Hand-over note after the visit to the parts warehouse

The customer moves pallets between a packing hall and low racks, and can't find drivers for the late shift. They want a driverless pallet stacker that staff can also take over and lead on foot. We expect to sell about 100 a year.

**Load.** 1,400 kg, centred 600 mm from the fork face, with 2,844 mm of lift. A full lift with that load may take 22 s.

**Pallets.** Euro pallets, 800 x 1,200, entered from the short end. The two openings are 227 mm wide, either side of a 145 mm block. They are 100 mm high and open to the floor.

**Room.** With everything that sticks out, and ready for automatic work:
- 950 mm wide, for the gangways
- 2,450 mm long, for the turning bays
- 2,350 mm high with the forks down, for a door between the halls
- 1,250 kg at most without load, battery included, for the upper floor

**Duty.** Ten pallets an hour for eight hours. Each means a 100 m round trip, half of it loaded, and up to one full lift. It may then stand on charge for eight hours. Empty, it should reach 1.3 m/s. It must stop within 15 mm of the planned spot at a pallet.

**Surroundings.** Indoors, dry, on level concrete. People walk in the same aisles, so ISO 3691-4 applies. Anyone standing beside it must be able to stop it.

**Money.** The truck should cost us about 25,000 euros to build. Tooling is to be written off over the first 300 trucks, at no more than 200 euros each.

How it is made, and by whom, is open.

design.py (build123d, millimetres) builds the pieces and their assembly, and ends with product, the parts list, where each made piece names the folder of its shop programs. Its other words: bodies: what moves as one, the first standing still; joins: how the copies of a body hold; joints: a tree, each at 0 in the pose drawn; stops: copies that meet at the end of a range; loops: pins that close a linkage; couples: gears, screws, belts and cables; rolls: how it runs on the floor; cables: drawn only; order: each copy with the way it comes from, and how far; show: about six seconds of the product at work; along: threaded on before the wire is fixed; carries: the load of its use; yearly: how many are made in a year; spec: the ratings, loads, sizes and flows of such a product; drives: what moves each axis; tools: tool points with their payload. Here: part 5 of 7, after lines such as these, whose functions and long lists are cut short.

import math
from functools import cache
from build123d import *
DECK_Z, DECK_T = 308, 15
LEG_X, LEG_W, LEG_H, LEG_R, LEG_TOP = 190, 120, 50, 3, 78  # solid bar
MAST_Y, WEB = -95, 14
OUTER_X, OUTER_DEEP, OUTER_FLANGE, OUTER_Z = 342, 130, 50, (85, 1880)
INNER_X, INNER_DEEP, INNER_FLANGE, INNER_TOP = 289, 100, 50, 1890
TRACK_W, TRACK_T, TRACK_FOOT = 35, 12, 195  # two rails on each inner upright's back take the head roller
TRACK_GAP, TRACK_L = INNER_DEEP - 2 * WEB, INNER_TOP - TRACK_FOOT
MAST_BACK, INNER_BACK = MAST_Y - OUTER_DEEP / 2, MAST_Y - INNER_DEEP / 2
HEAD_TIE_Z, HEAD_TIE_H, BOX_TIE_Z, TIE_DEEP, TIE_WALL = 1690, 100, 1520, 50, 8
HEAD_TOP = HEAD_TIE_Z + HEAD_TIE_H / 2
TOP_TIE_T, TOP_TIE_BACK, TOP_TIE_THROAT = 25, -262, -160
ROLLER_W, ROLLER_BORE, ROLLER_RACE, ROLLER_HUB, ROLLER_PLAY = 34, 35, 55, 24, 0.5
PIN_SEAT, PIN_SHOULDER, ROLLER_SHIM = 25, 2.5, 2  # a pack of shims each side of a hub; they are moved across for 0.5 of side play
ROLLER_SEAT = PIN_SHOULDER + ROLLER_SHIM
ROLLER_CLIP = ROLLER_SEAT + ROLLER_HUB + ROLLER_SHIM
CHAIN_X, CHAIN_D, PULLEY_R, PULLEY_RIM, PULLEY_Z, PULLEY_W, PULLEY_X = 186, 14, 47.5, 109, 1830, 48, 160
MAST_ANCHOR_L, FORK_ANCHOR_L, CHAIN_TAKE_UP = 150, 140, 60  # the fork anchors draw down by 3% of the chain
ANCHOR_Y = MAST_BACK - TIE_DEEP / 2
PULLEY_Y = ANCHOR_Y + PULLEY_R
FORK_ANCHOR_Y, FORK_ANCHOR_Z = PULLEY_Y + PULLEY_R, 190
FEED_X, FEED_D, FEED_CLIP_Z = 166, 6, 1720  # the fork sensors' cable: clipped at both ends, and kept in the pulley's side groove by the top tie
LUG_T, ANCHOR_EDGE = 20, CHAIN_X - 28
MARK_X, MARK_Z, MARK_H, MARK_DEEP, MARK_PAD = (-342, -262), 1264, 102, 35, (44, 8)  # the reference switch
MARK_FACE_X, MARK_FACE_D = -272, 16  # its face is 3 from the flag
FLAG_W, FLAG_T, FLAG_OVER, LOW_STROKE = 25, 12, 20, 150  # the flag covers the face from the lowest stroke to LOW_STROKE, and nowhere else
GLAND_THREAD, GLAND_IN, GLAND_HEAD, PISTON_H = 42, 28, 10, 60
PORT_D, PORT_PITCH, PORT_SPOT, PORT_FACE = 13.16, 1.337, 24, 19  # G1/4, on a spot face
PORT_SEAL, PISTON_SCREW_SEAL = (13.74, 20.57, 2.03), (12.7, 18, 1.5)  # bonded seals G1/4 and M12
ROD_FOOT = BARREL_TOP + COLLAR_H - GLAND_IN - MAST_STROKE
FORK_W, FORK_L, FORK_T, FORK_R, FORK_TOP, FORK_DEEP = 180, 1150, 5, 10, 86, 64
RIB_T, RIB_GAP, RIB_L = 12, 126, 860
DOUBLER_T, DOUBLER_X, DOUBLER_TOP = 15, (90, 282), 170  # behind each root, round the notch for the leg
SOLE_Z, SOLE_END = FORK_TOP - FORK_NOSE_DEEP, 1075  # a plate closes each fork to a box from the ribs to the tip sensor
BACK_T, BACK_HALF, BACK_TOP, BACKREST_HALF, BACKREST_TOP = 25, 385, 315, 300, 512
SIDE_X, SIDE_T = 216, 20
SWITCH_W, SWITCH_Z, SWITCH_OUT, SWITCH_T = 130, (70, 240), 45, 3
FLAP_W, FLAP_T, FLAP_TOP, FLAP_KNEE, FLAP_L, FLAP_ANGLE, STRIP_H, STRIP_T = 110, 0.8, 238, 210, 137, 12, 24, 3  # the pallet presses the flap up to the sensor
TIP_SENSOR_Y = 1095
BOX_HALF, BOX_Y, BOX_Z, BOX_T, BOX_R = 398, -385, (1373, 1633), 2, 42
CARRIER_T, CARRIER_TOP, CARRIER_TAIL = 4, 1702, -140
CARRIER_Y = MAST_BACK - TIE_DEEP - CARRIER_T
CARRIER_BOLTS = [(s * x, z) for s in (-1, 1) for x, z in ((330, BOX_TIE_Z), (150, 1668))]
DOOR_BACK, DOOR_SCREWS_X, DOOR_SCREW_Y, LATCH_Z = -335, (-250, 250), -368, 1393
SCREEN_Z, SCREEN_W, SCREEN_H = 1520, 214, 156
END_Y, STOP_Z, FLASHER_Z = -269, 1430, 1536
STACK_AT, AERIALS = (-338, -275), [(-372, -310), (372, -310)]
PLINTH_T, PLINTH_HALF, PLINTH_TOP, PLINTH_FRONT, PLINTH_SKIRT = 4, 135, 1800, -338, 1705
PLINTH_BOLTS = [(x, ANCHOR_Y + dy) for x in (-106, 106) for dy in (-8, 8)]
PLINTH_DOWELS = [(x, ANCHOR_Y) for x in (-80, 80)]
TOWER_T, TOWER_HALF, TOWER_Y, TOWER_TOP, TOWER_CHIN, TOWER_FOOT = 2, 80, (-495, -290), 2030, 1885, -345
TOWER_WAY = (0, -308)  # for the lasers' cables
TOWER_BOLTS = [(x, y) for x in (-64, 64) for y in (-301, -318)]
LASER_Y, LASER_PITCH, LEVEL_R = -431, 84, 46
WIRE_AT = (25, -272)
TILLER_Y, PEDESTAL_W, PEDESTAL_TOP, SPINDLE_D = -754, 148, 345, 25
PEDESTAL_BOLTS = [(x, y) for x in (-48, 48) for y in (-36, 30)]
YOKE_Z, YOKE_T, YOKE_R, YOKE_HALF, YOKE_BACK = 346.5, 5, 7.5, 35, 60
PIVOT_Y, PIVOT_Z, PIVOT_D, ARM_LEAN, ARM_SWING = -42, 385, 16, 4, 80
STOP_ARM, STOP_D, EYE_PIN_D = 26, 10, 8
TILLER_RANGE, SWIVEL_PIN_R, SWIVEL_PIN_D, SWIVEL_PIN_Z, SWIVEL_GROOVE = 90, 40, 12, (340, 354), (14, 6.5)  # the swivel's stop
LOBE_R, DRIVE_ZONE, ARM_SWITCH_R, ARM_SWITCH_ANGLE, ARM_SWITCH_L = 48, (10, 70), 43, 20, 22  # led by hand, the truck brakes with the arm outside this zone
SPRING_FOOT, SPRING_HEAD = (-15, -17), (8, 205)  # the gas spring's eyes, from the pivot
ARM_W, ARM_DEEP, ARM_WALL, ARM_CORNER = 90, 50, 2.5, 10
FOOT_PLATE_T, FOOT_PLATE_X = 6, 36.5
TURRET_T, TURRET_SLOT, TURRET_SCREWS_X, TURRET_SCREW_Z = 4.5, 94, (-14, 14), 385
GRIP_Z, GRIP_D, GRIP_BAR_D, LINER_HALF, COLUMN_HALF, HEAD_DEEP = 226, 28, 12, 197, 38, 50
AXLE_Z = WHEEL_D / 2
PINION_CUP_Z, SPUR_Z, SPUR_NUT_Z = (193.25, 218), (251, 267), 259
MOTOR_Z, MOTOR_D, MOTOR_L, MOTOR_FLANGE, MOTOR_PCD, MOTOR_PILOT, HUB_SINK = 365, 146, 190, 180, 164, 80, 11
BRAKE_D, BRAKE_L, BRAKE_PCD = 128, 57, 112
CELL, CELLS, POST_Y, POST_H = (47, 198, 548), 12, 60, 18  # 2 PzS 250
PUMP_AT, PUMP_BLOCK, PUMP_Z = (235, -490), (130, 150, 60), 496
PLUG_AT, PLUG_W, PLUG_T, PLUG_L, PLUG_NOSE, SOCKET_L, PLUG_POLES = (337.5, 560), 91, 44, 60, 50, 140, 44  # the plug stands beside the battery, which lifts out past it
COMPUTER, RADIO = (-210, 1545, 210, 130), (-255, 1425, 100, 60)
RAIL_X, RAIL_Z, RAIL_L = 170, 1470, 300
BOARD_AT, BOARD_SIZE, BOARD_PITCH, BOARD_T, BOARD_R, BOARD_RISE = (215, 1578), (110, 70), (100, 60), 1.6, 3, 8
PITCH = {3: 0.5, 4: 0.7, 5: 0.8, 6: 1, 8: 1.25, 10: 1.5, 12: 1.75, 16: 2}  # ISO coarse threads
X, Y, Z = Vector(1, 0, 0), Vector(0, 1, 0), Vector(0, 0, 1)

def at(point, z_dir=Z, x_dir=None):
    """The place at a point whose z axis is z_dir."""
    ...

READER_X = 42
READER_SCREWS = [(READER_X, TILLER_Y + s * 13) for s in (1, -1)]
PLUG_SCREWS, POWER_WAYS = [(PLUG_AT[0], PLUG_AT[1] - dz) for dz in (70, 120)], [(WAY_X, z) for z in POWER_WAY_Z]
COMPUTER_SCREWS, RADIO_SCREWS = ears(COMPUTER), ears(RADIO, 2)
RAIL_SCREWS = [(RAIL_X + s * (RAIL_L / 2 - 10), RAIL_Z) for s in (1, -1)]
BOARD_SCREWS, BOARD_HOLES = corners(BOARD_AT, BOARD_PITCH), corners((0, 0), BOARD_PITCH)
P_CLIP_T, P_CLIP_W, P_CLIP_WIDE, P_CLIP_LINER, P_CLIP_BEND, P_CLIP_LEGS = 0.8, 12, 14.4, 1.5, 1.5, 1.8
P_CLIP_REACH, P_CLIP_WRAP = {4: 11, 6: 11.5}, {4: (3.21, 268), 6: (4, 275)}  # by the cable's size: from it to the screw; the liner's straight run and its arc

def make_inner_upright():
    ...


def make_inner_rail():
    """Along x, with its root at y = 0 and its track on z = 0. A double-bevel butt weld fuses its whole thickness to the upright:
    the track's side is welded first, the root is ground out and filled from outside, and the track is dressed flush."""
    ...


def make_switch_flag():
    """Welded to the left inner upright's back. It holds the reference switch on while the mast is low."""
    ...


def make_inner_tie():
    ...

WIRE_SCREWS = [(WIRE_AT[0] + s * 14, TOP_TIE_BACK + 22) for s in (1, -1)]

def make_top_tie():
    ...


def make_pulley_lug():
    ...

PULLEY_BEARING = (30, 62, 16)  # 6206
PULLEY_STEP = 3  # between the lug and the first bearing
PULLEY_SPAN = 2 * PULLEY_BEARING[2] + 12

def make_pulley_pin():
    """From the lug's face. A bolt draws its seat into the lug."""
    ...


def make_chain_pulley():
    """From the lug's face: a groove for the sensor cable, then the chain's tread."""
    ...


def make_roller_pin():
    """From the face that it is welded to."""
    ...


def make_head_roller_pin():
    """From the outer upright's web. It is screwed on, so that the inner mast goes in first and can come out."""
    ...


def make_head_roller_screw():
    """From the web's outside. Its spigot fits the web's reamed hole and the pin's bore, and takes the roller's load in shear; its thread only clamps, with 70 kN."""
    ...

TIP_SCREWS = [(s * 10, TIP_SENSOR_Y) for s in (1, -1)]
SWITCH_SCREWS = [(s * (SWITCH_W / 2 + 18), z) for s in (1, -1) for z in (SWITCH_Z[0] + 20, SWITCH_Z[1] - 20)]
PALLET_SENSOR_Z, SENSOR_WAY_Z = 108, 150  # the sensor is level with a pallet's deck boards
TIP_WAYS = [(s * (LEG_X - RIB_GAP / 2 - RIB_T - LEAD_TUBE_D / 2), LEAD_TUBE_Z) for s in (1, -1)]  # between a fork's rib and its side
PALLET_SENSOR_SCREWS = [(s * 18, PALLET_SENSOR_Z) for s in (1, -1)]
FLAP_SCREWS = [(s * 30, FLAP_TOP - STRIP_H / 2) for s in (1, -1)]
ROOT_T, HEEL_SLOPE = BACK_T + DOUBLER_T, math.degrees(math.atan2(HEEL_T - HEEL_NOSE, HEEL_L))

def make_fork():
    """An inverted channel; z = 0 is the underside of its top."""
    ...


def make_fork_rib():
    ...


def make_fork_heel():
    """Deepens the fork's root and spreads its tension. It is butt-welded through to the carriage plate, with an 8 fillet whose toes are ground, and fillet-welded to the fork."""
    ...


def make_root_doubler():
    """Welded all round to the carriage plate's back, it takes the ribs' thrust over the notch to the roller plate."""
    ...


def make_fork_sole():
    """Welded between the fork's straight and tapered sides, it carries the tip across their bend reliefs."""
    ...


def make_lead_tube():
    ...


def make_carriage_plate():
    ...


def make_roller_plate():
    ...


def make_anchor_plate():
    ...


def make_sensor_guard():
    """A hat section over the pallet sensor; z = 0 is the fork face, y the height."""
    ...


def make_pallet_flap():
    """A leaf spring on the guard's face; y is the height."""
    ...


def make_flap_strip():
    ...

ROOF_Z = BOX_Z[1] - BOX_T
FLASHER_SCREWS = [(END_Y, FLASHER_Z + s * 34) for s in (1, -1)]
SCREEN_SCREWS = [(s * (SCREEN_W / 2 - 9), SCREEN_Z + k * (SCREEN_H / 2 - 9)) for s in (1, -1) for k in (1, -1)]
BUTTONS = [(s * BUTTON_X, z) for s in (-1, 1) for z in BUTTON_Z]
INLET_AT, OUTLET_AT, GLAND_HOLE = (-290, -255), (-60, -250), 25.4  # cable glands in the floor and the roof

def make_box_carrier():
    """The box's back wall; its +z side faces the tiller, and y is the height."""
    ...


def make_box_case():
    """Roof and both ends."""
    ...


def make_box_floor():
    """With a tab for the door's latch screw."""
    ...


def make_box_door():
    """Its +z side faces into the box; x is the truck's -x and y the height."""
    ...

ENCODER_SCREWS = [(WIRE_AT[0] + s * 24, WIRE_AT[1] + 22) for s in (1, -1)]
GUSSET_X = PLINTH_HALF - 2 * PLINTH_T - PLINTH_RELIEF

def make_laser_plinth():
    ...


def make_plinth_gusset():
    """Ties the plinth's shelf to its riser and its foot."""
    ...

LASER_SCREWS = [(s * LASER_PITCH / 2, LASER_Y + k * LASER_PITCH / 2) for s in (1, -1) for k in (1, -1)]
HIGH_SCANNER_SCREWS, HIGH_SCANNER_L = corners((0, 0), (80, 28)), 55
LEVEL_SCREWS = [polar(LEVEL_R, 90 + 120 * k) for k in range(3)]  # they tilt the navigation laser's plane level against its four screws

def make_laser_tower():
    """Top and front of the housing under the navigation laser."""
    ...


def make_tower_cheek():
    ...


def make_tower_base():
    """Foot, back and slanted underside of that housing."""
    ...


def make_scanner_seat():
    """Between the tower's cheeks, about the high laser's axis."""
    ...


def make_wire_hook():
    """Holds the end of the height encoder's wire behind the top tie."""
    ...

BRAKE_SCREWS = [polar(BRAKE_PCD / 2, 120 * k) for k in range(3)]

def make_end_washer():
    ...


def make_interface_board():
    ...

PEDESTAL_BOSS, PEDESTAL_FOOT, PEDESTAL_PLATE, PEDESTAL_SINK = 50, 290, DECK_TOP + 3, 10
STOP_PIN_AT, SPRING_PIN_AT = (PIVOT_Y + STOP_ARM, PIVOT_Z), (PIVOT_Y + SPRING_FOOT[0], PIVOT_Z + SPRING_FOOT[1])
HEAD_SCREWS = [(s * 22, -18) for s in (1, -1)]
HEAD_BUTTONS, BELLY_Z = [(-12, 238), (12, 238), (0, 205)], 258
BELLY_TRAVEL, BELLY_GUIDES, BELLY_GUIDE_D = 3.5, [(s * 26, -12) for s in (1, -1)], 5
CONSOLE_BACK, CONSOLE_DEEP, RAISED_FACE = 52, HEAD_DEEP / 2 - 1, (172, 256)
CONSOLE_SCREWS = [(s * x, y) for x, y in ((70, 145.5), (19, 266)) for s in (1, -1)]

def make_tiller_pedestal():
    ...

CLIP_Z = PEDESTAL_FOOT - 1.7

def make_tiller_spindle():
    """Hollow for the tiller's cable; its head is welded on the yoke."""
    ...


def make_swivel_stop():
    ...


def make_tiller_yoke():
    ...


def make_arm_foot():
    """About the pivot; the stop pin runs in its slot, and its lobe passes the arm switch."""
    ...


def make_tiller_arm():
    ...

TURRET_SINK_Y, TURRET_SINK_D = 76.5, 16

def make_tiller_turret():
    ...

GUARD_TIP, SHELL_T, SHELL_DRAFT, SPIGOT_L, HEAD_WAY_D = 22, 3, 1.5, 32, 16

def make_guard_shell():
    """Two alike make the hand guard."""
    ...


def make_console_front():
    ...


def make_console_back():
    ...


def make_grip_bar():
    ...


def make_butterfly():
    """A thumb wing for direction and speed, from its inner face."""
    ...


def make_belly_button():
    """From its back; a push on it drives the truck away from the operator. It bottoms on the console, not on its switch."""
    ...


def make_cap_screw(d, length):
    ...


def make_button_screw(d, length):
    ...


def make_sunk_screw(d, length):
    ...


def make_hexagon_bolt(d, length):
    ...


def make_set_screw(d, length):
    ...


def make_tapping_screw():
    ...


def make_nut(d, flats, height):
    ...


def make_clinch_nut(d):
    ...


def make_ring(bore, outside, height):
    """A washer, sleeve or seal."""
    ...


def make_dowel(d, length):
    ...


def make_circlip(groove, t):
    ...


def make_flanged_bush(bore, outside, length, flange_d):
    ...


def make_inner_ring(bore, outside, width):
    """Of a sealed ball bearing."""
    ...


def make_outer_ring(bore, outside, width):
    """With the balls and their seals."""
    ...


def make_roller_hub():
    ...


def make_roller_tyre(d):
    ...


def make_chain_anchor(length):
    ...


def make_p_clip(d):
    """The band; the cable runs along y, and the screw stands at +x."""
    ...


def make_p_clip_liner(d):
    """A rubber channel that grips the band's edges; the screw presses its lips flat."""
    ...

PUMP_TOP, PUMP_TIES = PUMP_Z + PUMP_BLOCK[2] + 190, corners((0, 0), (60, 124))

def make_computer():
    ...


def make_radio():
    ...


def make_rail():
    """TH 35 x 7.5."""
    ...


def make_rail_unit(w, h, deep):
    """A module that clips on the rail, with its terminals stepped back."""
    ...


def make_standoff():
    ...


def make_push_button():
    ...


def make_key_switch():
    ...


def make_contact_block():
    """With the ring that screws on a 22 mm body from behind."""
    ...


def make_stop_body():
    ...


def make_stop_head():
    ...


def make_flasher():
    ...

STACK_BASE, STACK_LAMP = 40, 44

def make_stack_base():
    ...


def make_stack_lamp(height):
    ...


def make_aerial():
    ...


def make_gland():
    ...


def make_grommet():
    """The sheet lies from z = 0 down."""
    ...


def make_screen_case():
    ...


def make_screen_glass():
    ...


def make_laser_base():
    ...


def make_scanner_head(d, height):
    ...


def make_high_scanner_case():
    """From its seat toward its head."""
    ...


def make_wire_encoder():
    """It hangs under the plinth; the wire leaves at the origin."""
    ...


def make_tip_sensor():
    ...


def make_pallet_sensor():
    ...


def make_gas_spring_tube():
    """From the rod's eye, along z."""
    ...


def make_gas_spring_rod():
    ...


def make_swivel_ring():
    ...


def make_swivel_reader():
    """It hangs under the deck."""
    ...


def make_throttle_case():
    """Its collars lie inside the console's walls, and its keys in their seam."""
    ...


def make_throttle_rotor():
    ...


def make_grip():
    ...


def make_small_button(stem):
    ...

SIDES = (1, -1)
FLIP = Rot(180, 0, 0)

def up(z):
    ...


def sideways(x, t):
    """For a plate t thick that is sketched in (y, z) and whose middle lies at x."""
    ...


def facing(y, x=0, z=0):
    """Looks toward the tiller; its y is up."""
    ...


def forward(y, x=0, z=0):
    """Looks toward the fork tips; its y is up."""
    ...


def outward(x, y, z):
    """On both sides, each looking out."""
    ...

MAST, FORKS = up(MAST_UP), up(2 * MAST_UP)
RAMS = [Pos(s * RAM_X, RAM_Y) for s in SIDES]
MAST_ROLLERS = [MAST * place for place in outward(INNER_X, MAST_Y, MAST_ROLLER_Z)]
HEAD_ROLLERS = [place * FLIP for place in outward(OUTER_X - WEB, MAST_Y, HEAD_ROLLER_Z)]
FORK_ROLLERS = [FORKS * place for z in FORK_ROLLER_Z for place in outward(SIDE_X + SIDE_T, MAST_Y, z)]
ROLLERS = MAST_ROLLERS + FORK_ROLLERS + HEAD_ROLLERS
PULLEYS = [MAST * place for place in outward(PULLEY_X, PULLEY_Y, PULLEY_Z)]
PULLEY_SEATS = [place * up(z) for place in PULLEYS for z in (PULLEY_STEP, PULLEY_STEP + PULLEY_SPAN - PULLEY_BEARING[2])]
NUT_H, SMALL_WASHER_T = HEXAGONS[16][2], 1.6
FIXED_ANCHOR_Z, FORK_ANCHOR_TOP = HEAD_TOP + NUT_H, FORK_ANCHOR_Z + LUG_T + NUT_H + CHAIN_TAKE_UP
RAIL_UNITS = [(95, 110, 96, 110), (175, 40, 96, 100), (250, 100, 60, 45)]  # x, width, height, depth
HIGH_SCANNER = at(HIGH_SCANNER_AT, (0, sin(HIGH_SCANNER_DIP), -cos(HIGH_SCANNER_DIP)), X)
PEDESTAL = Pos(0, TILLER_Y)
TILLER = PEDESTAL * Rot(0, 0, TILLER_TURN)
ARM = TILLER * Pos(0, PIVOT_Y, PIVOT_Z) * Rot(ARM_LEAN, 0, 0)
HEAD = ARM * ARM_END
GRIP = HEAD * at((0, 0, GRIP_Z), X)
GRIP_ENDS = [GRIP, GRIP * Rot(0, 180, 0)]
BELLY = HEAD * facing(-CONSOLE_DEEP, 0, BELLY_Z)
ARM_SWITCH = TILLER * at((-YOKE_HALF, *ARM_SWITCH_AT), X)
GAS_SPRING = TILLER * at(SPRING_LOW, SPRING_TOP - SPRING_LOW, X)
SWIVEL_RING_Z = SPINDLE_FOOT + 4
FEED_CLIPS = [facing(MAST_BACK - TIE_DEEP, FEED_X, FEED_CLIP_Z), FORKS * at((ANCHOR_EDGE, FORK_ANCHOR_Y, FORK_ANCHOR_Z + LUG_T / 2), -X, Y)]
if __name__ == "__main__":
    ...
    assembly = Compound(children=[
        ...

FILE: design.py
        *[MAST * ram * up(ROD_FOOT - PISTON_H + 14 - PISTON_SCREW_SEAL[2]) * FLIP * make_cap_screw(12, 70) for ram in RAMS],  # Piston screw
        *[MAST * ram * up(INNER_TOP + TOP_TIE_T) * make_cap_screw(12, 45) for ram in RAMS],  # Rod screw
        *[MAST * at((s * INNER_X, MAST_Y, OUTER_Z[0]), Z, Y * s) * make_inner_upright() for s in SIDES],  # Inner upright
        *[MAST * at((s * INNER_X, MAST_Y + k * TRACK_GAP / 2, TRACK_FOOT + TRACK_L / 2), Y * k, Z * s * k) * make_inner_rail() for k in SIDES for s in SIDES],  # Inner rail
        MAST * facing(INNER_BACK) * make_inner_tie(),  # Inner tie-1
        MAST * Pos(MARK_FACE_X, INNER_BACK - FLAG_T / 2, MARK_Z - LOW_STROKE) * make_switch_flag(),  # Switch flag-1
        MAST * up(INNER_TOP) * make_top_tie(),  # Top tie-1
        *[MAST * Pos(0, PULLEY_Y, PULLEY_Z) * sideways(s * (PULLEY_X - LUG_T / 2), LUG_T) * make_pulley_lug() for s in SIDES],  # Pulley lug
        *[place * make_pulley_pin() for place in PULLEYS],  # Pulley pin
        *[place * up(-LUG_T) * FLIP * make_end_washer() for place in PULLEYS],  # Pulley washer
        *[place * up(-LUG_T - 5) * FLIP * make_hexagon_bolt(10, 25) for place in PULLEYS],  # Pulley bolt
        *[place * make_inner_ring(*PULLEY_BEARING) for place in PULLEY_SEATS],  # Pulley bearing inner ring
        *[place * make_outer_ring(*PULLEY_BEARING) for place in PULLEY_SEATS],  # Pulley bearing outer ring
        *[place * make_chain_pulley() for place in PULLEYS],  # Chain pulley
        *[place * up(PULLEY_STEP + PULLEY_SPAN) * make_circlip(28.6, 1.5) for place in PULLEYS],  # Pulley circlip
        *[place * make_roller_pin() for place in MAST_ROLLERS + FORK_ROLLERS],  # Roller pin
        *[place * make_head_roller_pin() for place in HEAD_ROLLERS],  # Head roller pin
        *[place * up(-WEB) * FLIP * make_head_roller_screw() for place in HEAD_ROLLERS],  # Head roller screw
        *[place * up(z) * make_ring(ROLLER_BORE + 0.1, 45, ROLLER_SHIM) for place in ROLLERS for z in (PIN_SHOULDER, ROLLER_SEAT + ROLLER_HUB)],  # Roller shim
        *[place * up(ROLLER_SEAT) * make_roller_hub() for place in MAST_ROLLERS],  # Mast roller hub
        *[place * up(ROLLER_SEAT) * make_roller_tyre(OUTER_DEEP - 2 * WEB - ROLLER_PLAY) for place in MAST_ROLLERS],  # Mast roller
        *[place * up(ROLLER_SEAT) * make_roller_hub() for place in FORK_ROLLERS],  # Carriage roller hub
        *[place * up(ROLLER_SEAT) * make_roller_tyre(TRACK_GAP - ROLLER_PLAY) for place in FORK_ROLLERS],  # Carriage roller
        *[place * up(ROLLER_SEAT) * make_roller_hub() for place in HEAD_ROLLERS],  # Head roller hub
        *[place * up(ROLLER_SEAT) * make_roller_tyre(TRACK_GAP - ROLLER_PLAY) for place in HEAD_ROLLERS],  # Head roller
        *[place * up(ROLLER_CLIP) * make_circlip(33, 1.5) for place in ROLLERS],  # Roller circlip
        *[Pos(s * CHAIN_X, ANCHOR_Y, FIXED_ANCHOR_Z) * make_chain_anchor(MAST_ANCHOR_L) for s in SIDES],  # Mast chain anchor
        *[Pos(s * CHAIN_X, ANCHOR_Y, z) * make_nut(16, 24, NUT_H) for z in (HEAD_TOP, HEAD_TOP - HEAD_TIE_H - NUT_H, HEAD_TOP - HEAD_TIE_H - 2 * NUT_H) for s in SIDES],  # Mast anchor nut
        *[FORKS * Pos(s * CHAIN_X, FORK_ANCHOR_Y, FORK_ANCHOR_TOP) * make_chain_anchor(FORK_ANCHOR_L) for s in SIDES],  # Fork chain anchor
        *[FORKS * Pos(s * CHAIN_X, FORK_ANCHOR_Y, FORK_ANCHOR_Z + dz) * make_nut(16, 24, NUT_H) for dz in (LUG_T, -NUT_H, -2 * NUT_H) for s in SIDES],  # Fork anchor nut
        *[place * make_p_clip(FEED_D) for place in FEED_CLIPS],  # Feed clip
        *[place * make_p_clip_liner(FEED_D) for place in FEED_CLIPS],  # Feed clip liner
        *[place * Pos(P_CLIP_REACH[FEED_D], 0, P_CLIP_LEGS) * make_button_screw(5, 8) for place in FEED_CLIPS],  # Feed clip screw
        MAST * up(INNER_TOP + TOP_TIE_T) * make_wire_hook(),  # Wire hook-1
        *[MAST * Pos(*spot, INNER_TOP + TOP_TIE_T + 3) * make_button_screw(5, 12) for spot in WIRE_SCREWS],  # Wire hook screw
        FORKS * facing(0) * make_carriage_plate(),  # Carriage plate-1
        *[FORKS * Pos(s * LEG_X, 0, FORK_TOP - FORK_T) * make_fork() for s in SIDES],  # Fork
        *[FORKS * sideways(s * LEG_X + k * (RIB_GAP + RIB_T) / 2, RIB_T) * make_fork_rib() for s in SIDES for k in SIDES],  # Fork rib
        *[FORKS * Pos(s * LEG_X, 0, SOLE_Z) * make_fork_sole() for s in SIDES],  # Fork sole
        *[FORKS * Pos(s * LEG_X, 0, FORK_TOP) * make_fork_heel() for s in SIDES],  # Fork heel
        *[FORKS * at((0, -BACK_T - DOUBLER_T * (s < 0), 0), -Y * s, X * s) * make_root_doubler() for s in SIDES],  # Root doubler
        *[FORKS * forward(-ROOT_T, x, z) * make_lead_tube() for x, z in TIP_WAYS],  # Lead tube
        *[FORKS * sideways(s * (SIDE_X + SIDE_T / 2), SIDE_T) * make_roller_plate() for s in SIDES],  # Roller plate
        *[FORKS * at((0, 0, FORK_ANCHOR_Z + LUG_T * (s < 0)), Z * s) * make_anchor_plate() for s in SIDES],  # Anchor plate
        FORKS * forward(0, 0, PALLET_SENSOR_Z) * make_pallet_sensor(),  # Pallet sensor-1
        *[FORKS * forward(4, x, z) * make_cap_screw(4, 12) for x, z in PALLET_SENSOR_SCREWS],  # Pallet sensor screw
        FORKS * forward(0) * make_sensor_guard(),  # Sensor guard-1
        *[FORKS * forward(SWITCH_T, x, z) * make_button_screw(6, 16) for x, z in SWITCH_SCREWS],  # Sensor guard screw
        FORKS * forward(SWITCH_OUT) * make_pallet_flap(),  # Pallet flap-1
        FORKS * forward(SWITCH_OUT + FLAP_T) * make_flap_strip(),  # Flap strip-1
        *[FORKS * forward(SWITCH_OUT + FLAP_T + STRIP_T, x, z) * make_button_screw(4, 8) for x, z in FLAP_SCREWS],  # Flap screw
        *[FORKS * Pos(s * LEG_X, TIP_SENSOR_Y, FORK_TOP - FORK_T) * make_tip_sensor() for s in SIDES],  # Tip sensor
        *[FORKS * Pos(s * LEG_X + x, y, FORK_TOP) * make_sunk_screw(4, 12) for s in SIDES for x, y in TIP_SCREWS],  # Tip sensor screw
        facing(CARRIER_Y + CARRIER_T) * make_box_carrier(),  # Box carrier-1
        Pos() * make_box_case(),  # Box case-1
        Pos() * make_box_floor(),  # Box floor-1
        *[facing(CARRIER_Y, x, z) * make_cap_screw(8, 12) for x, z in CARRIER_BOLTS],  # Carrier screw
        forward(BOX_Y) * make_box_door(),  # Box door-1

        *[Pos(x, DOOR_SCREW_Y, ROOF_Z - BOX_T) * FLIP * make_clinch_nut(5) for x in DOOR_SCREWS_X],  # Door nut
        *[Pos(x, DOOR_SCREW_Y, BOX_Z[1]) * make_button_screw(5, 10) for x in DOOR_SCREWS_X],  # Door screw
        forward(BOX_Y + 2 * BOX_T, 0, LATCH_Z) * make_clinch_nut(6),  # Latch nut-1
        facing(BOX_Y, 0, LATCH_Z) * make_button_screw(6, 12),  # Latch screw-1
        facing(BOX_Y, 0, SCREEN_Z) * make_screen_case(),  # Touchscreen-1
        facing(BOX_Y, 0, SCREEN_Z) * make_screen_glass(),  # Touchscreen glass-1
        *[forward(BOX_Y + BOX_T, x, z) * make_button_screw(4, 8) for x, z in SCREEN_SCREWS],  # Touchscreen screw
        facing(BOX_Y, *BUTTONS[0]) * make_push_button(),  # Pause button-1
        facing(BOX_Y, *BUTTONS[1]) * make_push_button(),  # Start button-1
        facing(BOX_Y, *BUTTONS[2]) * make_push_button(),  # Reset button-1
        facing(BOX_Y, *BUTTONS[3]) * make_key_switch(),  # Mode button-1
        *[facing(BOX_Y + BOX_T, x, z) * make_contact_block() for x, z in BUTTONS],  # Button contact block
        *[place * make_stop_body() for place in outward(BOX_HALF, END_Y, STOP_Z)],  # Emergency stop
        *[place * make_stop_head() for place in outward(BOX_HALF, END_Y, STOP_Z)],  # Emergency stop head
        *[place * make_contact_block() for place in outward(BOX_HALF - BOX_T, END_Y, STOP_Z)],  # Stop contact block
        *[place * make_flasher() for place in outward(BOX_HALF, END_Y, FLASHER_Z)],  # Flasher
        *[place * FLIP * make_button_screw(4, 8) for y, z in FLASHER_SCREWS for place in outward(BOX_HALF - BOX_T, y, z)],  # Flasher screw
        Pos(*STACK_AT, BOX_Z[1]) * make_stack_base(),  # Lamp stack base-1
        Pos(*STACK_AT, BOX_Z[1] + STACK_BASE) * make_stack_lamp(STACK_LAMP),  # Red lamp-1
        Pos(*STACK_AT, BOX_Z[1] + STACK_BASE + STACK_LAMP) * make_stack_lamp(STACK_LAMP),  # Green lamp-1
        Pos(*STACK_AT, BOX_Z[1] + STACK_BASE + 2 * STACK_LAMP) * make_stack_lamp(STACK_LAMP),  # Amber lamp-1
        Pos(*STACK_AT, BOX_Z[1] + STACK_BASE + 3 * STACK_LAMP) * make_stack_lamp(8),  # Lamp stack cap-1
        Pos(*STACK_AT, ROOF_Z) * FLIP * make_nut(22, 30, 6),  # Lamp stack nut-1
        *[Pos(*spot, BOX_Z[1]) * make_aerial() for spot in AERIALS],  # Aerial
        *[Pos(*spot, ROOF_Z) * FLIP * make_nut(12, 18, 6) for spot in AERIALS],  # Aerial nut
        *[place * make_gland() for place in (Pos(*INLET_AT, BOX_Z[0]) * FLIP, Pos(*OUTLET_AT, BOX_Z[1]))],  # Cable gland
        *[place * make_nut(25, 30, 5) for place in (Pos(*INLET_AT, BOX_Z[0] + BOX_T), Pos(*OUTLET_AT, ROOF_Z) * FLIP)],  # Gland nut
        facing(CARRIER_Y, *COMPUTER[:2]) * make_computer(),  # Computer-1
        facing(CARRIER_Y, *RADIO[:2]) * make_radio(),  # Radio-1
        *[facing(CARRIER_Y - 4, x, z) * make_cap_screw(4, 8) for x, z in COMPUTER_SCREWS + RADIO_SCREWS],  # Computer screw
        facing(CARRIER_Y, RAIL_X, RAIL_Z) * make_rail(),  # Mounting rail-1
        *[facing(CARRIER_Y - 1, x, z) * make_button_screw(4, 6) for x, z in RAIL_SCREWS],  # Rail screw
        facing(CARRIER_Y, RAIL_UNITS[0][0], RAIL_Z) * make_rail_unit(*RAIL_UNITS[0][1:]),  # Safety controller-1
        facing(CARRIER_Y, RAIL_UNITS[1][0], RAIL_Z) * make_rail_unit(*RAIL_UNITS[1][1:]),  # Converter-1
        facing(CARRIER_Y, RAIL_UNITS[2][0], RAIL_Z) * make_rail_unit(*RAIL_UNITS[2][1:]),  # Terminal row-1
        *[facing(CARRIER_Y, x, z) * make_standoff() for x, z in BOARD_SCREWS],  # Standoff
        facing(CARRIER_Y - BOARD_RISE, *BOARD_AT) * make_interface_board(),  # Interface board-1
        *[facing(CARRIER_Y - BOARD_RISE - BOARD_T, x, z) * make_cap_screw(3, 6) for x, z in BOARD_SCREWS],  # Board screw
        Pos() * make_laser_plinth(),  # Laser plinth-1
        *[sideways(s * (GUSSET_X + PLINTH_T / 2), PLINTH_T) * make_plinth_gusset() for s in SIDES],  # Plinth gusset
        *[Pos(*spot, HEAD_TOP - TIE_WALL) * make_dowel(6, 12) for spot in PLINTH_DOWELS],  # Plinth dowel
        *[Pos(*spot, HEAD_TOP + PLINTH_T) * make_cap_screw(8, 12) for spot in PLINTH_BOLTS],  # Plinth screw
        Pos(*WIRE_AT, PLINTH_TOP - PLINTH_T) * make_wire_encoder(),  # Height encoder-1
        *[Pos(*spot, PLINTH_TOP) * make_button_screw(4, 10) for spot in ENCODER_SCREWS],  # Height encoder screw
        Pos() * make_tower_base(),  # Tower base-1
        Pos(*TOWER_WAY, PLINTH_TOP + TOWER_T) * make_grommet(),  # Tower grommet-1
        Pos() * make_laser_tower(),  # Laser tower-1
        *[sideways(s * (TOWER_HALF - TOWER_T / 2), TOWER_T) * make_tower_cheek() for s in SIDES],  # Tower cheek
        *[Pos(*spot, PLINTH_TOP + TOWER_T) * make_clinch_nut(6) for spot in TOWER_BOLTS],  # Tower nut
        *[Pos(*spot, PLINTH_TOP - PLINTH_T) * FLIP * make_cap_screw(6, 12) for spot in TOWER_BOLTS],  # Tower screw
        *[Pos(*spot, TOWER_TOP - TOWER_T) * FLIP * make_clinch_nut(5) for spot in LASER_SCREWS],  # Navigation laser nut
        Pos(0, LASER_Y, TOWER_TOP) * make_laser_base(),  # Navigation laser-1
        Pos(0, LASER_Y, TOWER_TOP + 32) * make_scanner_head(78, 58),  # Navigation laser head-1
        *[Pos(*spot, TOWER_TOP + 10) * make_cap_screw(5, 16) for spot in LASER_SCREWS],  # Navigation laser screw
        *[Pos(x, LASER_Y + y, TOWER_TOP + 16) * make_set_screw(5, 16) for x, y in LEVEL_SCREWS],  # Levelling screw
        HIGH_SCANNER * up(-TOWER_T) * make_scanner_seat(),  # Scanner seat-1
        *[HIGH_SCANNER * Pos(*spot, -TOWER_T) * FLIP * make_clinch_nut(4) for spot in HIGH_SCANNER_SCREWS],  # High laser nut
        HIGH_SCANNER * make_high_scanner_case(),  # High laser-1
        HIGH_SCANNER * up(HIGH_SCANNER_L) * make_scanner_head(70, 45),  # High laser head-1
        *[HIGH_SCANNER * Pos(*spot, 5) * make_cap_screw(4, 10) for spot in HIGH_SCANNER_SCREWS],  # High laser screw
        PEDESTAL * make_tiller_pedestal(),  # Tiller pedestal-1
        *[PEDESTAL * place * make_flanged_bush(SPINDLE_D, SPINDLE_D + 3, 16.5, 35) for place in (up(PEDESTAL_TOP), up(PEDESTAL_FOOT) * FLIP)],  # Spindle bush
        *[PEDESTAL * Pos(*spot, PEDESTAL_TOP - PEDESTAL_SINK) * make_cap_screw(8, 25) for spot in PEDESTAL_BOLTS],  # Pedestal screw
        Pos(READER_X, TILLER_Y, DECK_Z) * make_swivel_reader(),  # Swivel reader-1
        *[Pos(*spot, DECK_Z - 34) * FLIP * make_cap_screw(4, 45) for spot in READER_SCREWS],  # Reader screw
        TILLER * make_tiller_spindle(),  # Tiller spindle-1
        TILLER * up(CLIP_Z - 1.2) * make_circlip(23.9, 1.2),  # Spindle circlip-1
        TILLER * up(SWIVEL_RING_Z) * make_swivel_ring(),  # Swivel ring-1
        TILLER * facing(-SPINDLE_D / 2 - 7.98, 0, SWIVEL_RING_Z + 4) * make_set_screw(4, 8),  # Swivel ring screw-1
        TILLER * make_tiller_yoke(),  # Tiller yoke-1
        TILLER * Pos(0, SWIVEL_PIN_R) * make_swivel_stop(),  # Swivel stop-1
        ARM_SWITCH * make_dowel(8, ARM_SWITCH_L),  # Arm switch-1
        ARM_SWITCH * up(YOKE_T) * make_nut(8, 13, 4),  # Arm switch nut-1
        *[TILLER * place * make_flanged_bush(PIVOT_D, PIVOT_D + 2, 12, 24) for place in outward(YOKE_HALF, PIVOT_Y, PIVOT_Z)],  # Pivot bush
        TILLER * at((-ARM_W / 2, *STOP_PIN_AT), X) * make_dowel(STOP_D, ARM_W),  # Arm stop pin-1
        TILLER * at((-YOKE_HALF, *SPRING_PIN_AT), X) * make_dowel(EYE_PIN_D, 2 * YOKE_HALF),  # Lower spring pin-1
        *[TILLER * place * make_ring(EYE_PIN_D + 0.3, 12, 24.5) for place in outward(5.2, *SPRING_PIN_AT)],  # Lower spring sleeve
        TILLER * make_tiller_turret(),  # Tiller turret-1
        *[TILLER * forward(TURRET_SINK_Y - (TURRET_SINK_D - 2.24 * 5) / 2, x, TURRET_SCREW_Z) * make_sunk_screw(5, 20) for x in TURRET_SCREWS_X],  # Turret screw
        GAS_SPRING * make_gas_spring_rod(),  # Gas spring rod-1
        GAS_SPRING * make_gas_spring_tube(),  # Gas spring tube-1
        ARM * make_tiller_arm(),  # Tiller arm-1
        *[ARM * sideways(s * (FOOT_PLATE_X + FOOT_PLATE_T / 2), FOOT_PLATE_T) * make_arm_foot() for s in SIDES],  # Arm foot
        ARM * sideways(0, ARM_W) * make_dowel(PIVOT_D, ARM_W),  # Pivot pin-1
        ARM * at((-ARM_W / 2, *SPRING_HEAD), X) * make_dowel(EYE_PIN_D, ARM_W),  # Upper spring pin-1
        *[ARM * place * make_ring(EYE_PIN_D + 0.3, 12, 37) for place in outward(5.2, *SPRING_HEAD)],  # Upper spring sleeve
        *[HEAD * place * make_guard_shell() for place in (facing(0), forward(0))],  # Guard shell
        *[HEAD * forward(ARM_DEEP / 2, x, z) * make_tapping_screw() for x, z in HEAD_SCREWS],  # Head screw
        HEAD * facing(0) * make_console_front(),  # Console front-1
        HEAD * forward(0) * make_console_back(),  # Console back-1
        *[HEAD * forward(SHELL_T, x, z) * make_tapping_screw() for x, z in CONSOLE_SCREWS],  # Console screw
        GRIP * make_grip_bar(),  # Grip bar-1
        *[end * up(LINER_HALF + SHELL_T) * make_ring(6.4, 12, SMALL_WASHER_T) for end in GRIP_ENDS],  # Grip bar washer
        *[end * up(LINER_HALF + SHELL_T + SMALL_WASHER_T) * make_cap_screw(6, 16) for end in GRIP_ENDS],  # Grip bar screw
        *[end * up(2 * COLUMN_HALF) * make_grip() for end in GRIP_ENDS],  # Grip
        GRIP * make_throttle_case(),  # Throttle case-1
        GRIP * make_throttle_rotor(),  # Throttle rotor-1
        *[end * up(COLUMN_HALF + 2) * make_butterfly() for end in GRIP_ENDS],  # Butterfly
        *[HEAD * forward(CONSOLE_BACK, x, z) * make_small_button(3) for x, z in HEAD_BUTTONS],  # Head button
        BELLY * make_small_button(12),  # Belly switch-1
        *[place * up(-SHELL_T) * FLIP * make_nut(12, 15, 2.5) for place in (*[HEAD * forward(CONSOLE_BACK, x, z) for x, z in HEAD_BUTTONS], BELLY)],  # Button nut
        BELLY * up(BELLY_TRAVEL) * make_belly_button(),  # Belly button-1
    ])


# The product

def named(*items):
    """Names of copies: a piece alone is its first copy, (piece, 3) its first three, (piece, [2, 4]) those."""
    pairs = [(item, 1) if isinstance(item, str) else item for item in items]
    return [f"{name}-{k}" for name, which in pairs for k in (range(1, which + 1) if isinstance(which, int) else which)]


def point(place, *local):
    return [round(v, 3) for v in (place * Pos(*local or (0, 0, 0))).position]


def along(place, local=Z):
    return Plane(place).from_local_coords(local) - place.position


def numbers(vector):
    return [round(v, 6) for v in Vector(vector)]


def made(material, finish, *names):
    return {name: {"folder": name.lower().replace(" ", "_"), "material": material, "finish": finish} for name in names}


def standard(sold_as, *names, finish=None):
    return {name: {"bought": sold_as, **({"finish": finish} if finish else {})} for name in names}


def unit(sold_as, *parts):
    """A bought unit; each part is (name, finish, material, grams, threads...)."""
    return {name: {"bought": sold_as, "finish": finish, "material": material, "grams": grams, **({"threads": list(threads)} if threads else {})} for name, finish, material, grams, *threads in parts}


def male(d, start, end, pitch=None):
    return {"male": True, "d": d, "pitch": pitch or PITCH[d], "from": list(start), "to": list(end)}


def female(d, spots, z0, z1, pitch=None):
    return [{"male": False, "d": d, "pitch": pitch or PITCH[d], "from": [x, y, z0], "to": [x, y, z1]} for x, y in spots]


RED, BLACK, GREY, BRIGHT, ZINC = "#d8301e paint", "#1b1c1e paint", "#3c3e42 paint", "steel", "zinc steel"
DARK_PLASTIC, RED_PLASTIC, ORANGE_PLASTIC, YELLOW_PLASTIC, GREY_PLASTIC = "#26272a plastic", "#d8301e plastic", "#f0641e plastic", "#e8c020 plastic", "#8a8d90 plastic"
MILD, STRUCTURAL, SHEET, GEAR_STEEL = "mild steel S235", "structural steel S355", "steel DC01", "case-hardening steel 16MnCr5"
CENTRE = [(0, 0)]
PANEL_THREAD = male(22, (0, 0, 0), (0, 0, -14), 1)
SMALL_THREAD = male(12, (0, 0, 0), (0, 0, -16), 1)
BLOCK_THREAD = female(22, CENTRE, 0, -14, 1)[0]

PIECES = {
    **made(STRUCTURAL, RED, "Side panel", "Mast wall", "Deck", "Drive frame", "Drive plate", "Leg", "Leg cheek", "Leg bridge", "Arm foot"),
    **made(MILD, RED, "Bulkhead", "Apron", "Nose rim", "Nose post", "Wall band", "Battery floor", "Battery stop", "Lid lug", "Tiller arm"),
    **made(STRUCTURAL, BLACK, "Outer upright", "Inner upright", "Inner rail", "Bottom tie", "Middle tie", "Head tie", "Hoisting lug", "Box tie", "Mast foot", "Cylinder eye", "Inner tie", "Top tie", "Pulley lug",
           "Roller pin", "Cylinder foot", "Cylinder barrel", "Cylinder collar", "Carriage plate", "Fork", "Fork rib", "Fork sole", "Fork heel", "Root doubler", "Roller plate", "Anchor plate", "Tiller spindle", "Tiller yoke", "Swivel stop"),
    **made(MILD, BLACK, "Cylinder guard", "Sensor guard", "Box carrier", "Laser plinth", "Plinth gusset", "Wire hook", "Tray wall", "Tray floor", "Lead tube", "Switch pad", "Switch flag"),
    **made("spring steel", "blackened steel", "Pallet flap"),
    **made(MILD, ZINC, "Flap strip"),
    **made(MILD, GREY, "Bumper band", "Bumper rail", "Bumper deck", "Bumper ledge", "Bumper lip"),
    **made(STRUCTURAL, GREY, "Bumper brace"),
    **made(SHEET, BLACK, "Box case", "Box floor", "Box door", "Laser tower", "Tower base", "Tower cheek", "Scanner seat"),
    **made(SHEET, "#26272a paint", "Battery lid"),
    **made("ABS", DARK_PLASTIC, "Hood"),
    **made("rubber EPDM", "black rubber", "Hood seal"),
    **made("steel C45", BRIGHT, "Load axle", "Head roller pin", "Chain pulley", "Gear lid", "Side cover", "Crown spacer", "End washer", "Pinion cartridge", "Motor flange", "Ring gear", "Steering pinion"),
    **made("steel C45", "chrome", "Cylinder rod"),
    **made("alloy steel 42CrMo4", BRIGHT, "Wheel shaft", "Pulley pin"),
    **made("alloy steel 42CrMo4", "blackened steel", "Head roller screw"),
    **made(GEAR_STEEL, BRIGHT, "Spur wheel", "Input shaft"),
    **made("free-cutting steel 11SMnPb30", ZINC, "Wheel spacer", "Grip bar"),
    **made("cast iron", BLACK, "Gear housing"),
    **made("cast iron", RED, "Tiller pedestal"),
    **made("cast iron", "cast iron", "Cylinder gland", "Piston"),
    **made("acetal (POM)", "white plastic", "Sensor pinion"),
    **made("aluminium 5052-H32", "aluminium", "Controller plate"),
    **made("aluminium A356", RED, "Tiller turret"),
    **made("PA6-GF30", RED_PLASTIC, "Guard shell"),
    **made("PA6-GF30", DARK_PLASTIC, "Console front", "Console back"),
    **made("PA12", "#f0641e paint", "Butterfly", "Belly button"),
    **made("FR4", "green plastic", "Interface board"),
    **standard("ISO4762 M3x6", "Board screw"), **standard("ISO4762 M3x8", "Speed encoder screw"),
    **standard("ISO4762 M4x8", "Computer screw"), **standard("ISO4762 M4x10", "High laser screw"), **standard("ISO4762 M4x12", "Angle sensor screw", "Pallet sensor screw"), **standard("ISO4762 M4x45", "Reader screw"),
    **standard("ISO10642 M5x20", "Turret screw"), **standard("ISO4762 M5x12", "Battery switch screw"), **standard("ISO4762 M5x16", "Navigation laser screw", "Reference switch screw"), **standard("ISO4762 M5x20", "Controller screw"),
    **standard("ISO4762 M6x12", "Tower screw"), **standard("ISO4762 M6x20", "Gear lid screw", "Steering motor screw", "Plug screw"), **standard("ISO4762 M6x16", "Grip bar screw", "Controller plate screw"),
    **standard("ISO4762 M6x16", "Cylinder eye screw", finish="blackened steel"), **standard("ISO4762 M6x70", "Brake screw"), **standard("ISO4762 M6x80", "Pump tie screw"),
    **standard("ISO4762 M8x12", "Carrier screw", "Plinth screw", finish="blackened steel"), **standard("ISO4762 M8x20", "Cover screw"), **standard("ISO4762 M8x25", "Motor screw", "Pedestal screw", "Slewing screw"),
    **standard("ISO4762 M8x80", "Hub screw"), **standard("ISO4762 M10x20", "Castor screw"), **standard("ISO4762 M10x30", "Drive plate screw"), **standard("ISO4762 M8x160", "Pump screw"), **standard("ISO7089 M8", "Pump washer"),
    **standard("ISO4762 M12x30", "Cylinder foot screw"), **standard("ISO4762 M12x45", "Rod screw", finish="blackened steel"), **standard("ISO4762 M12x70", "Piston screw"),
    **standard("ISO7380 M4x6", "Rail screw"), **standard("ISO7380 M4x8", "Touchscreen screw", "Flasher screw", "Flap screw"), **standard("ISO7380 M4x10", "Infrared sensor screw", "Height encoder screw", finish="blackened steel"),
    **standard("ISO7380 M5x10", "Obstacle laser screw", "Door screw", finish="blackened steel"), **standard("ISO7380 M5x10", "Bumper deck screw"), **standard("ISO7380 M5x8", "Edge clip screw", "Feed clip screw"),
    **standard("ISO7380 M5x12", "Wire hook screw"), **standard("ISO7380 M6x16", "Hood screw", finish="blackened steel"),
    **standard("ISO7380 M6x12", "Latch screw"), **standard("ISO7380 M6x16", "Sensor guard screw"), **standard("ISO7380 M8x12", "Bumper screw", finish="blackened steel"),
    **standard("ISO10642 M4x12", "Tip sensor screw"), **standard("ISO10642 M6x16", "Cartridge screw"), **standard("TAPPING 4.8x13", "Head screw", "Console screw"),
    **standard("ISO4017 M10x25", "End bolt", "Pulley bolt"), **standard("ISO10642 M12x30", "Mast bolt"),
    **standard("ISO4026 M4x8", "Swivel ring screw"), **standard("ISO4026 M5x16", "Levelling screw"), **standard("ISO4026 M8x20", "Axle set screw"), **standard("ORING 128x2", "Cover O-ring"),
    **unit("taper screw plug DIN906 M10x1, steel, hexagon socket 5", ("Grease plug", ZINC, "steel", 3.9, male(10, (0, 0, 0), (0, 0, -8), 1))),
    **unit("flush breather plug M10x1, sintered, hexagon socket 5", ("Breather plug", "brass", "brass", 3.5, male(10, (0, 0, 0), (0, 0, -8), 1))),
    **standard("ISO4032 M16", "Mast anchor nut", "Fork anchor nut"), **standard("ISO4035 M12", "Aerial nut"),
    **standard("ISO7089 M5", "Controller washer"), **standard("ISO7089 M6", "Grip bar washer"), **unit("large washer ISO7093 M6, 18 x 1.6", ("Hood washer", "blackened steel", "mild steel", 2.8)),
    **unit("rubber grommet for a 20 mm hole, 20 x 15, 2 mm panel", ("Tower grommet", "black rubber", "rubber", 1.99)),
    **unit("push-in rubber grommet sleeve for a 36 mm hole, bore 30, 15 long", ("Cable bush", "black rubber", "rubber", 7)),
    **unit("push-in rubber grommet sleeve for a 20 mm hole, bore 15, 10 long", ("Small cable bush", "black rubber", "rubber", 2.5)),
    **unit("cable tie 4.8 x 200, nylon, 220 N", ("Harness tie", DARK_PLASTIC, "PA6", 1.4)),
    **unit("P-clip 4 mm, band 12 wide, rubber-lined steel, M5", ("Edge lead clip", ZINC, "zinc steel", 3.9), ("Edge clip liner", "black rubber", "rubber", 0.5)),
    **unit("P-clip 6 mm, band 12 wide, rubber-lined steel, M5", ("Feed clip", ZINC, "zinc steel", 4.4), ("Feed clip liner", "black rubber", "rubber", 0.7)),
    **standard("CLINCH M4", "High laser nut"), **standard("CLINCH M5", "Door nut", "Navigation laser nut"), **standard("CLINCH M6", "Latch nut", "Tower nut"),
    **standard("ISO2338 6x12", "Plinth dowel"), **standard("ISO2338 6x20", "Lid dowel"), **standard("ISO2338 8x24", "Hub dowel"), **standard("ISO2338 12x24", "Mast dowel"),
    **unit("hardened dowel pin ISO 8734 8 m6 x 70", ("Lower spring pin", BRIGHT, "bearing steel 100Cr6", 27)),
    **unit("hardened dowel pin ISO 8734 8 m6 x 90", ("Upper spring pin", BRIGHT, "bearing steel 100Cr6", 35)),
    **unit("hardened dowel pin ISO 8734 10 m6 x 90", ("Arm stop pin", BRIGHT, "bearing steel 100Cr6", 55)),
    **standard("ISO2338 12x32", "Steering pin"), **standard("ISO2338 12x36", "Steering stop"), **standard("ISO2338 16x90", "Pivot pin"),
    **standard("BEARING 6204", "Load bearing inner ring", "Load bearing outer ring", "Input bearing inner ring", "Input bearing outer ring"),
    **unit("sealed ball bearing 6206-2RS, 30 x 62 x 16", ("Pulley bearing inner ring", BRIGHT, "steel", 55), ("Pulley bearing outer ring", BRIGHT, "steel", 145)),
    **unit("taper roller bearing 30207, 35 x 72 x 18.25", ("Wheel bearing cup", BRIGHT, "steel", 106), ("Wheel bearing cone", BRIGHT, "steel", 214)),
    **unit("taper roller bearing 30206, 30 x 62 x 17.25", ("Cover bearing cup", BRIGHT, "steel", 76), ("Cover bearing cone", BRIGHT, "steel", 154)),
    **unit("taper roller bearing 30204, 20 x 47 x 15.25", ("Pinion bearing cup", BRIGHT, "steel", 40), ("Pinion bearing cone", BRIGHT, "steel", 80)),
    **unit("four-point slewing ring 90 x 210 x 25, sealed", ("Slewing outer ring", BRIGHT, "steel", 2900), ("Slewing inner ring", BRIGHT, "steel", 2300)),
    **unit("mast roller bearing 35 x 101.5 x 34, sealed", ("Mast roller hub", BRIGHT, "steel", 215), ("Mast roller", BRIGHT, "steel", 1500)),
    **unit("mast roller bearing 35 x 71.5 x 34, sealed, full complement of rollers", ("Carriage roller hub", BRIGHT, "steel", 215), ("Carriage roller", BRIGHT, "steel", 450),
           ("Head roller hub", BRIGHT, "steel", 215), ("Head roller", BRIGHT, "steel", 450)),
    **unit("pack of shim rings 35 x 45 x 2, in steps of 0.5, steel, DIN 988", ("Roller shim", BRIGHT, "steel", 9.8)),
    **unit("shim ring 35 x 45 x 0.5, steel, DIN 988", ("Crown shim", BRIGHT, "steel", 2.4)),
    **unit("shim ring 50 x 62 x 0.5, steel, DIN 988", ("Cover shim", BRIGHT, "steel", 4.1)),
    **unit("shim ring 20 x 28 x 0.5, steel, DIN 988", ("Pinion shim", BRIGHT, "steel", 1.2)),
    **unit("flanged composite bush 25 x 28 x 16.5, flange 35", ("Spindle bush", BRIGHT, "steel", 19)),
    **unit("flanged composite bush 16 x 18 x 12, flange 24", ("Pivot bush", BRIGHT, "steel", 6)),
    **unit("rotary shaft seal 40 x 62 x 7, type A, nbr", ("Wheel seal", "black rubber", "rubber", 18)),
    **unit("rotary shaft seal 20 x 35 x 7, type A, nbr", ("Input seal", "black rubber", "rubber", 7)),
    **unit("hydraulic piston seal 25 x 35 x 7, polyurethane u-cup, 400 bar", ("Piston seal", "blue plastic", "rubber", 3)),
    **unit("guide strip 9.7 x 1.5, bronze-filled PTFE, cut for a 35 bore", ("Guide strip", "#7a5a32 plastic", "PTFE", 4.5)),
    **unit("rod wiper 30 x 38 x 5, metal-cased, nbr", ("Rod wiper", "black rubber", "rubber", 5)),
    **unit("shaft circlip DIN 471 10 x 1, groove 9.6 x 1.1", ("Sensor circlip", "blackened steel", "spring steel", 0.4)),
    **unit("shaft circlip DIN 471 14 x 1, groove 13.4 x 1.1", ("Steering circlip", "blackened steel", "spring steel", 1)),
    **unit("shaft circlip DIN 471 20 x 1.2, groove 19 x 1.3", ("Input circlip", "blackened steel", "spring steel", 1.3)),
    **unit("shaft circlip DIN 471 25 x 1.2, groove 23.9 x 1.3", ("Spindle circlip", "blackened steel", "spring steel", 2)),
    **unit("shaft circlip DIN 471 30 x 1.5, groove 28.6 x 1.6", ("Pulley circlip", "blackened steel", "spring steel", 3.3)),
    **unit("shaft circlip DIN 471 35 x 1.5, groove 33 x 1.6", ("Roller circlip", "blackened steel", "spring steel", 4)),
    **unit("parallel key DIN6885 A 10 x 8 x 40, steel C45", ("Crown key", BRIGHT, "steel", 24)),
    **unit("parallel key DIN6885 A 6 x 6 x 20, steel C45", ("Spur key", BRIGHT, "steel", 5)),
    **unit("parallel key DIN6885 A 6 x 6 x 28, steel C45", ("Motor key", BRIGHT, "steel", 7.5)),
    **unit("knurled wheel stud M12 x 40, class 10.9", ("Wheel stud", ZINC, "steel", 45, male(12, (0, 0, -15), (0, 0, -40)))),
    **unit("all-metal prevailing-torque thin nut M16 x 1.5, 24 across flats, 8 high", ("Spur nut", ZINC, "steel", 18, *female(16, CENTRE, 0, 8, 1.5))),
    **unit("serrated flange nut M12, class 8, zinc plated, DIN 6923", ("Wheel nut", ZINC, "steel", 20, *female(12, CENTRE, 0, 12))),
    **unit("shoulder screw 8 x 4.5, M6, 12.9", ("Lid pivot", "blackened steel", "steel", 8, male(6, (0, 0, -4.5), (0, 0, -12)))),
    **unit("round spacer 8.3 x 12 x 24.5, nylon", ("Lower spring sleeve", DARK_PLASTIC, "PA6", 1.6)),
    **unit("round spacer 8.3 x 12 x 37, nylon", ("Upper spring sleeve", DARK_PLASTIC, "PA6", 2.5)),
    **unit("male-female hexagon standoff M3 x 8 + 4, 5.5 across flats, brass", ("Standoff", "brass", "brass", 1.6, male(3, (0, 0, 0), (0, 0, -4)), *female(3, CENTRE, BOARD_RISE, BOARD_RISE - 6))),
    **unit("bevel gear set, module 2.5, 12 and 48 teeth, case-hardened and lapped",
           ("Bevel pinion", BRIGHT, "steel", 330, male(16, (0, 0, SPUR_NUT_Z - AXLE_Z - 1), (0, 0, SPUR_NUT_Z - AXLE_Z + 9.5), 1.5))),
    **unit("crown wheel, module 2.5, 48 teeth, bore 32, case-hardened and lapped", ("Crown wheel", BRIGHT, "steel", 1100)),
    **unit("polyurethane drive wheel 230 x 90, five holes", ("Drive wheel centre", GREY, "cast iron", 4500), ("Drive tyre", "#7a4a22 plastic", "polyurethane", 1400)),
    **unit("polyurethane load wheel 85 x 85, for 6204 bearings", ("Load wheel core", BRIGHT, "steel", 1050), ("Load tyre", "#7a4a22 plastic", "polyurethane", 270)),
    **unit("sprung stabiliser castor 140 x 50, 600 kg", ("Castor housing", BLACK, "steel", 4200), ("Castor fork", BLACK, "steel", 2300), ("Castor wheel", "#7a4a22 plastic", "polyurethane", 2400)),
    **unit("AC traction motor 24 V 1.5 kW, 2600 rpm, 15 N m peak, with temperature sensor",
           ("Traction stator", "aluminium", "aluminium", 11500, *female(6, BRAKE_SCREWS, MOTOR_L, MOTOR_L - 16)), ("Traction rotor", BRIGHT, "steel", 4600)),
    **unit("spring-applied brake 16 N m, 24 V, bore 20, 128 x 57, flange", ("Brake body", ZINC, "steel", 3200, *female(3, [(0, 33), (0, -33)], BRAKE_L, BRAKE_L - 8)), ("Brake disc", BRIGHT, "steel", 255)),
    **unit("hollow-shaft incremental safety encoder, bore 10, 64 pulses, two channels, 12 V", ("Speed encoder case", DARK_PLASTIC, "PA6", 60), ("Speed encoder disc", BRIGHT, "aluminium", 20)),
    **unit("steering gear motor 24 V 300 W, planetary 64 to 1, 33 N m rated, 40 N m peak, with encoder", ("Steering motor", BLACK, "steel", 4200), ("Steering motor shaft", BRIGHT, "steel", 170)),
    **unit("absolute multi-turn shaft encoder 38, keyed shaft 10, CANopen Safety, 24 V", ("Angle sensor", "aluminium", "aluminium", 110), ("Angle sensor shaft", BRIGHT, "steel", 35)),
    **unit("hydraulic power pack 24 V 3 kW, 9 l/min, 200 bar, 5 l, with relief, check, proportional lowering and blocking valves and a pressure switch",
           ("Oil tank", "white plastic", "HDPE", 5200, *female(6, PUMP_TIES, PUMP_Z, PUMP_Z - 15)), ("Valve block", "aluminium", "aluminium", 4600), ("Pump motor", BLACK, "steel", 11000)),
    **unit("hose burst valve G1/4 in a long union, 250 bar", ("Burst valve", ZINC, "steel", 135, male(PORT_D, (0, 0, 0), (0, 0, -12), PORT_PITCH))),
    **unit("bonded seal G 1/4, 13.74 x 20.57 x 2.03, nitrile, 400 bar", ("Port seal", ZINC, "steel", 2.3)),
    **unit("bonded seal M12, 12.7 x 18 x 1.5, nitrile, 400 bar", ("Piston screw seal", ZINC, "steel", 1.2)),
    **unit("leaf chain anchor bolt M16 x 150 for BL534", ("Mast chain anchor", "blackened steel", "steel", 290, male(16, (0, 0, 0), (0, 0, -MAST_ANCHOR_L)))),
    **unit("leaf chain anchor bolt M16 x 140 for BL534", ("Fork chain anchor", "blackened steel", "steel", 275, male(16, (0, 0, 0), (0, 0, -FORK_ANCHOR_L)))),
    **unit("lead-acid traction cell 2 PzS 250, 2 V 250 Ah", ("Cell", GREY_PLASTIC, "PP", 14700, *female(10, [(0, POST_Y), (0, -POST_Y)], CELL[2] + POST_H, CELL[2]))),
    **unit("insulated cell connector 50 mm2, 47 between holes", ("Cell link", DARK_PLASTIC, "copper", 65)),
    **unit("insulated pole screw M10 x 20, 22 across flats", ("Pole screw", DARK_PLASTIC, "steel", 26, male(10, (0, 0, 0), (0, 0, -20)))),
    **unit("insulated crimp lug 50 mm2, M10", ("Battery lug", DARK_PLASTIC, "copper", 45)),
    **unit("battery connector DIN 43589, 320 A, 24 V keyed, plug with handle and socket", ("Battery plug", DARK_PLASTIC, "PA6", 520),
           ("Battery socket", DARK_PLASTIC, "PA6", 560, *female(6, [(0, z - PLUG_AT[1]) for _, z in PLUG_SCREWS], 0, 12))),
    **unit("emergency battery switch 350 A, push to break, screw-on knob", ("Battery switch", DARK_PLASTIC, "PA6", 480, male(10, (0, 0, 20), (0, 0, 32))),
           ("Battery switch knob", RED_PLASTIC, "PA6", 35, *female(10, CENTRE, 20, 36))),
    **unit("combined AC traction and DC pump controller 24 V, 180 A and 270 A, battery current held to 270 A, CAN, with a proportional valve output", ("Drive controller", DARK_PLASTIC, "aluminium", 2300)),
    **unit("steering controller 24 V 45 A, CAN", ("Steering controller", DARK_PLASTIC, "aluminium", 800)),
    **unit("safety module 24 V 4 W with speed and direction monitor, safe CAN, and two-channel outputs 2 A", ("Safety module", YELLOW_PLASTIC, "PC", 320)),
    **unit("main contactor 350 A, coil 24 V", ("Main contactor", DARK_PLASTIC, "PA6", 760)),
    **unit("fuse holder with 250 A, 40 A, 15 A and 2 A fuses", ("Fuse holder", DARK_PLASTIC, "PA6", 160)),
    **unit("flanged power relay, contact 40 A at 24 V DC, 120 A inrush, coil 24 V 0.1 A with suppressor diode", ("Control relay", DARK_PLASTIC, "PA6", 70)),
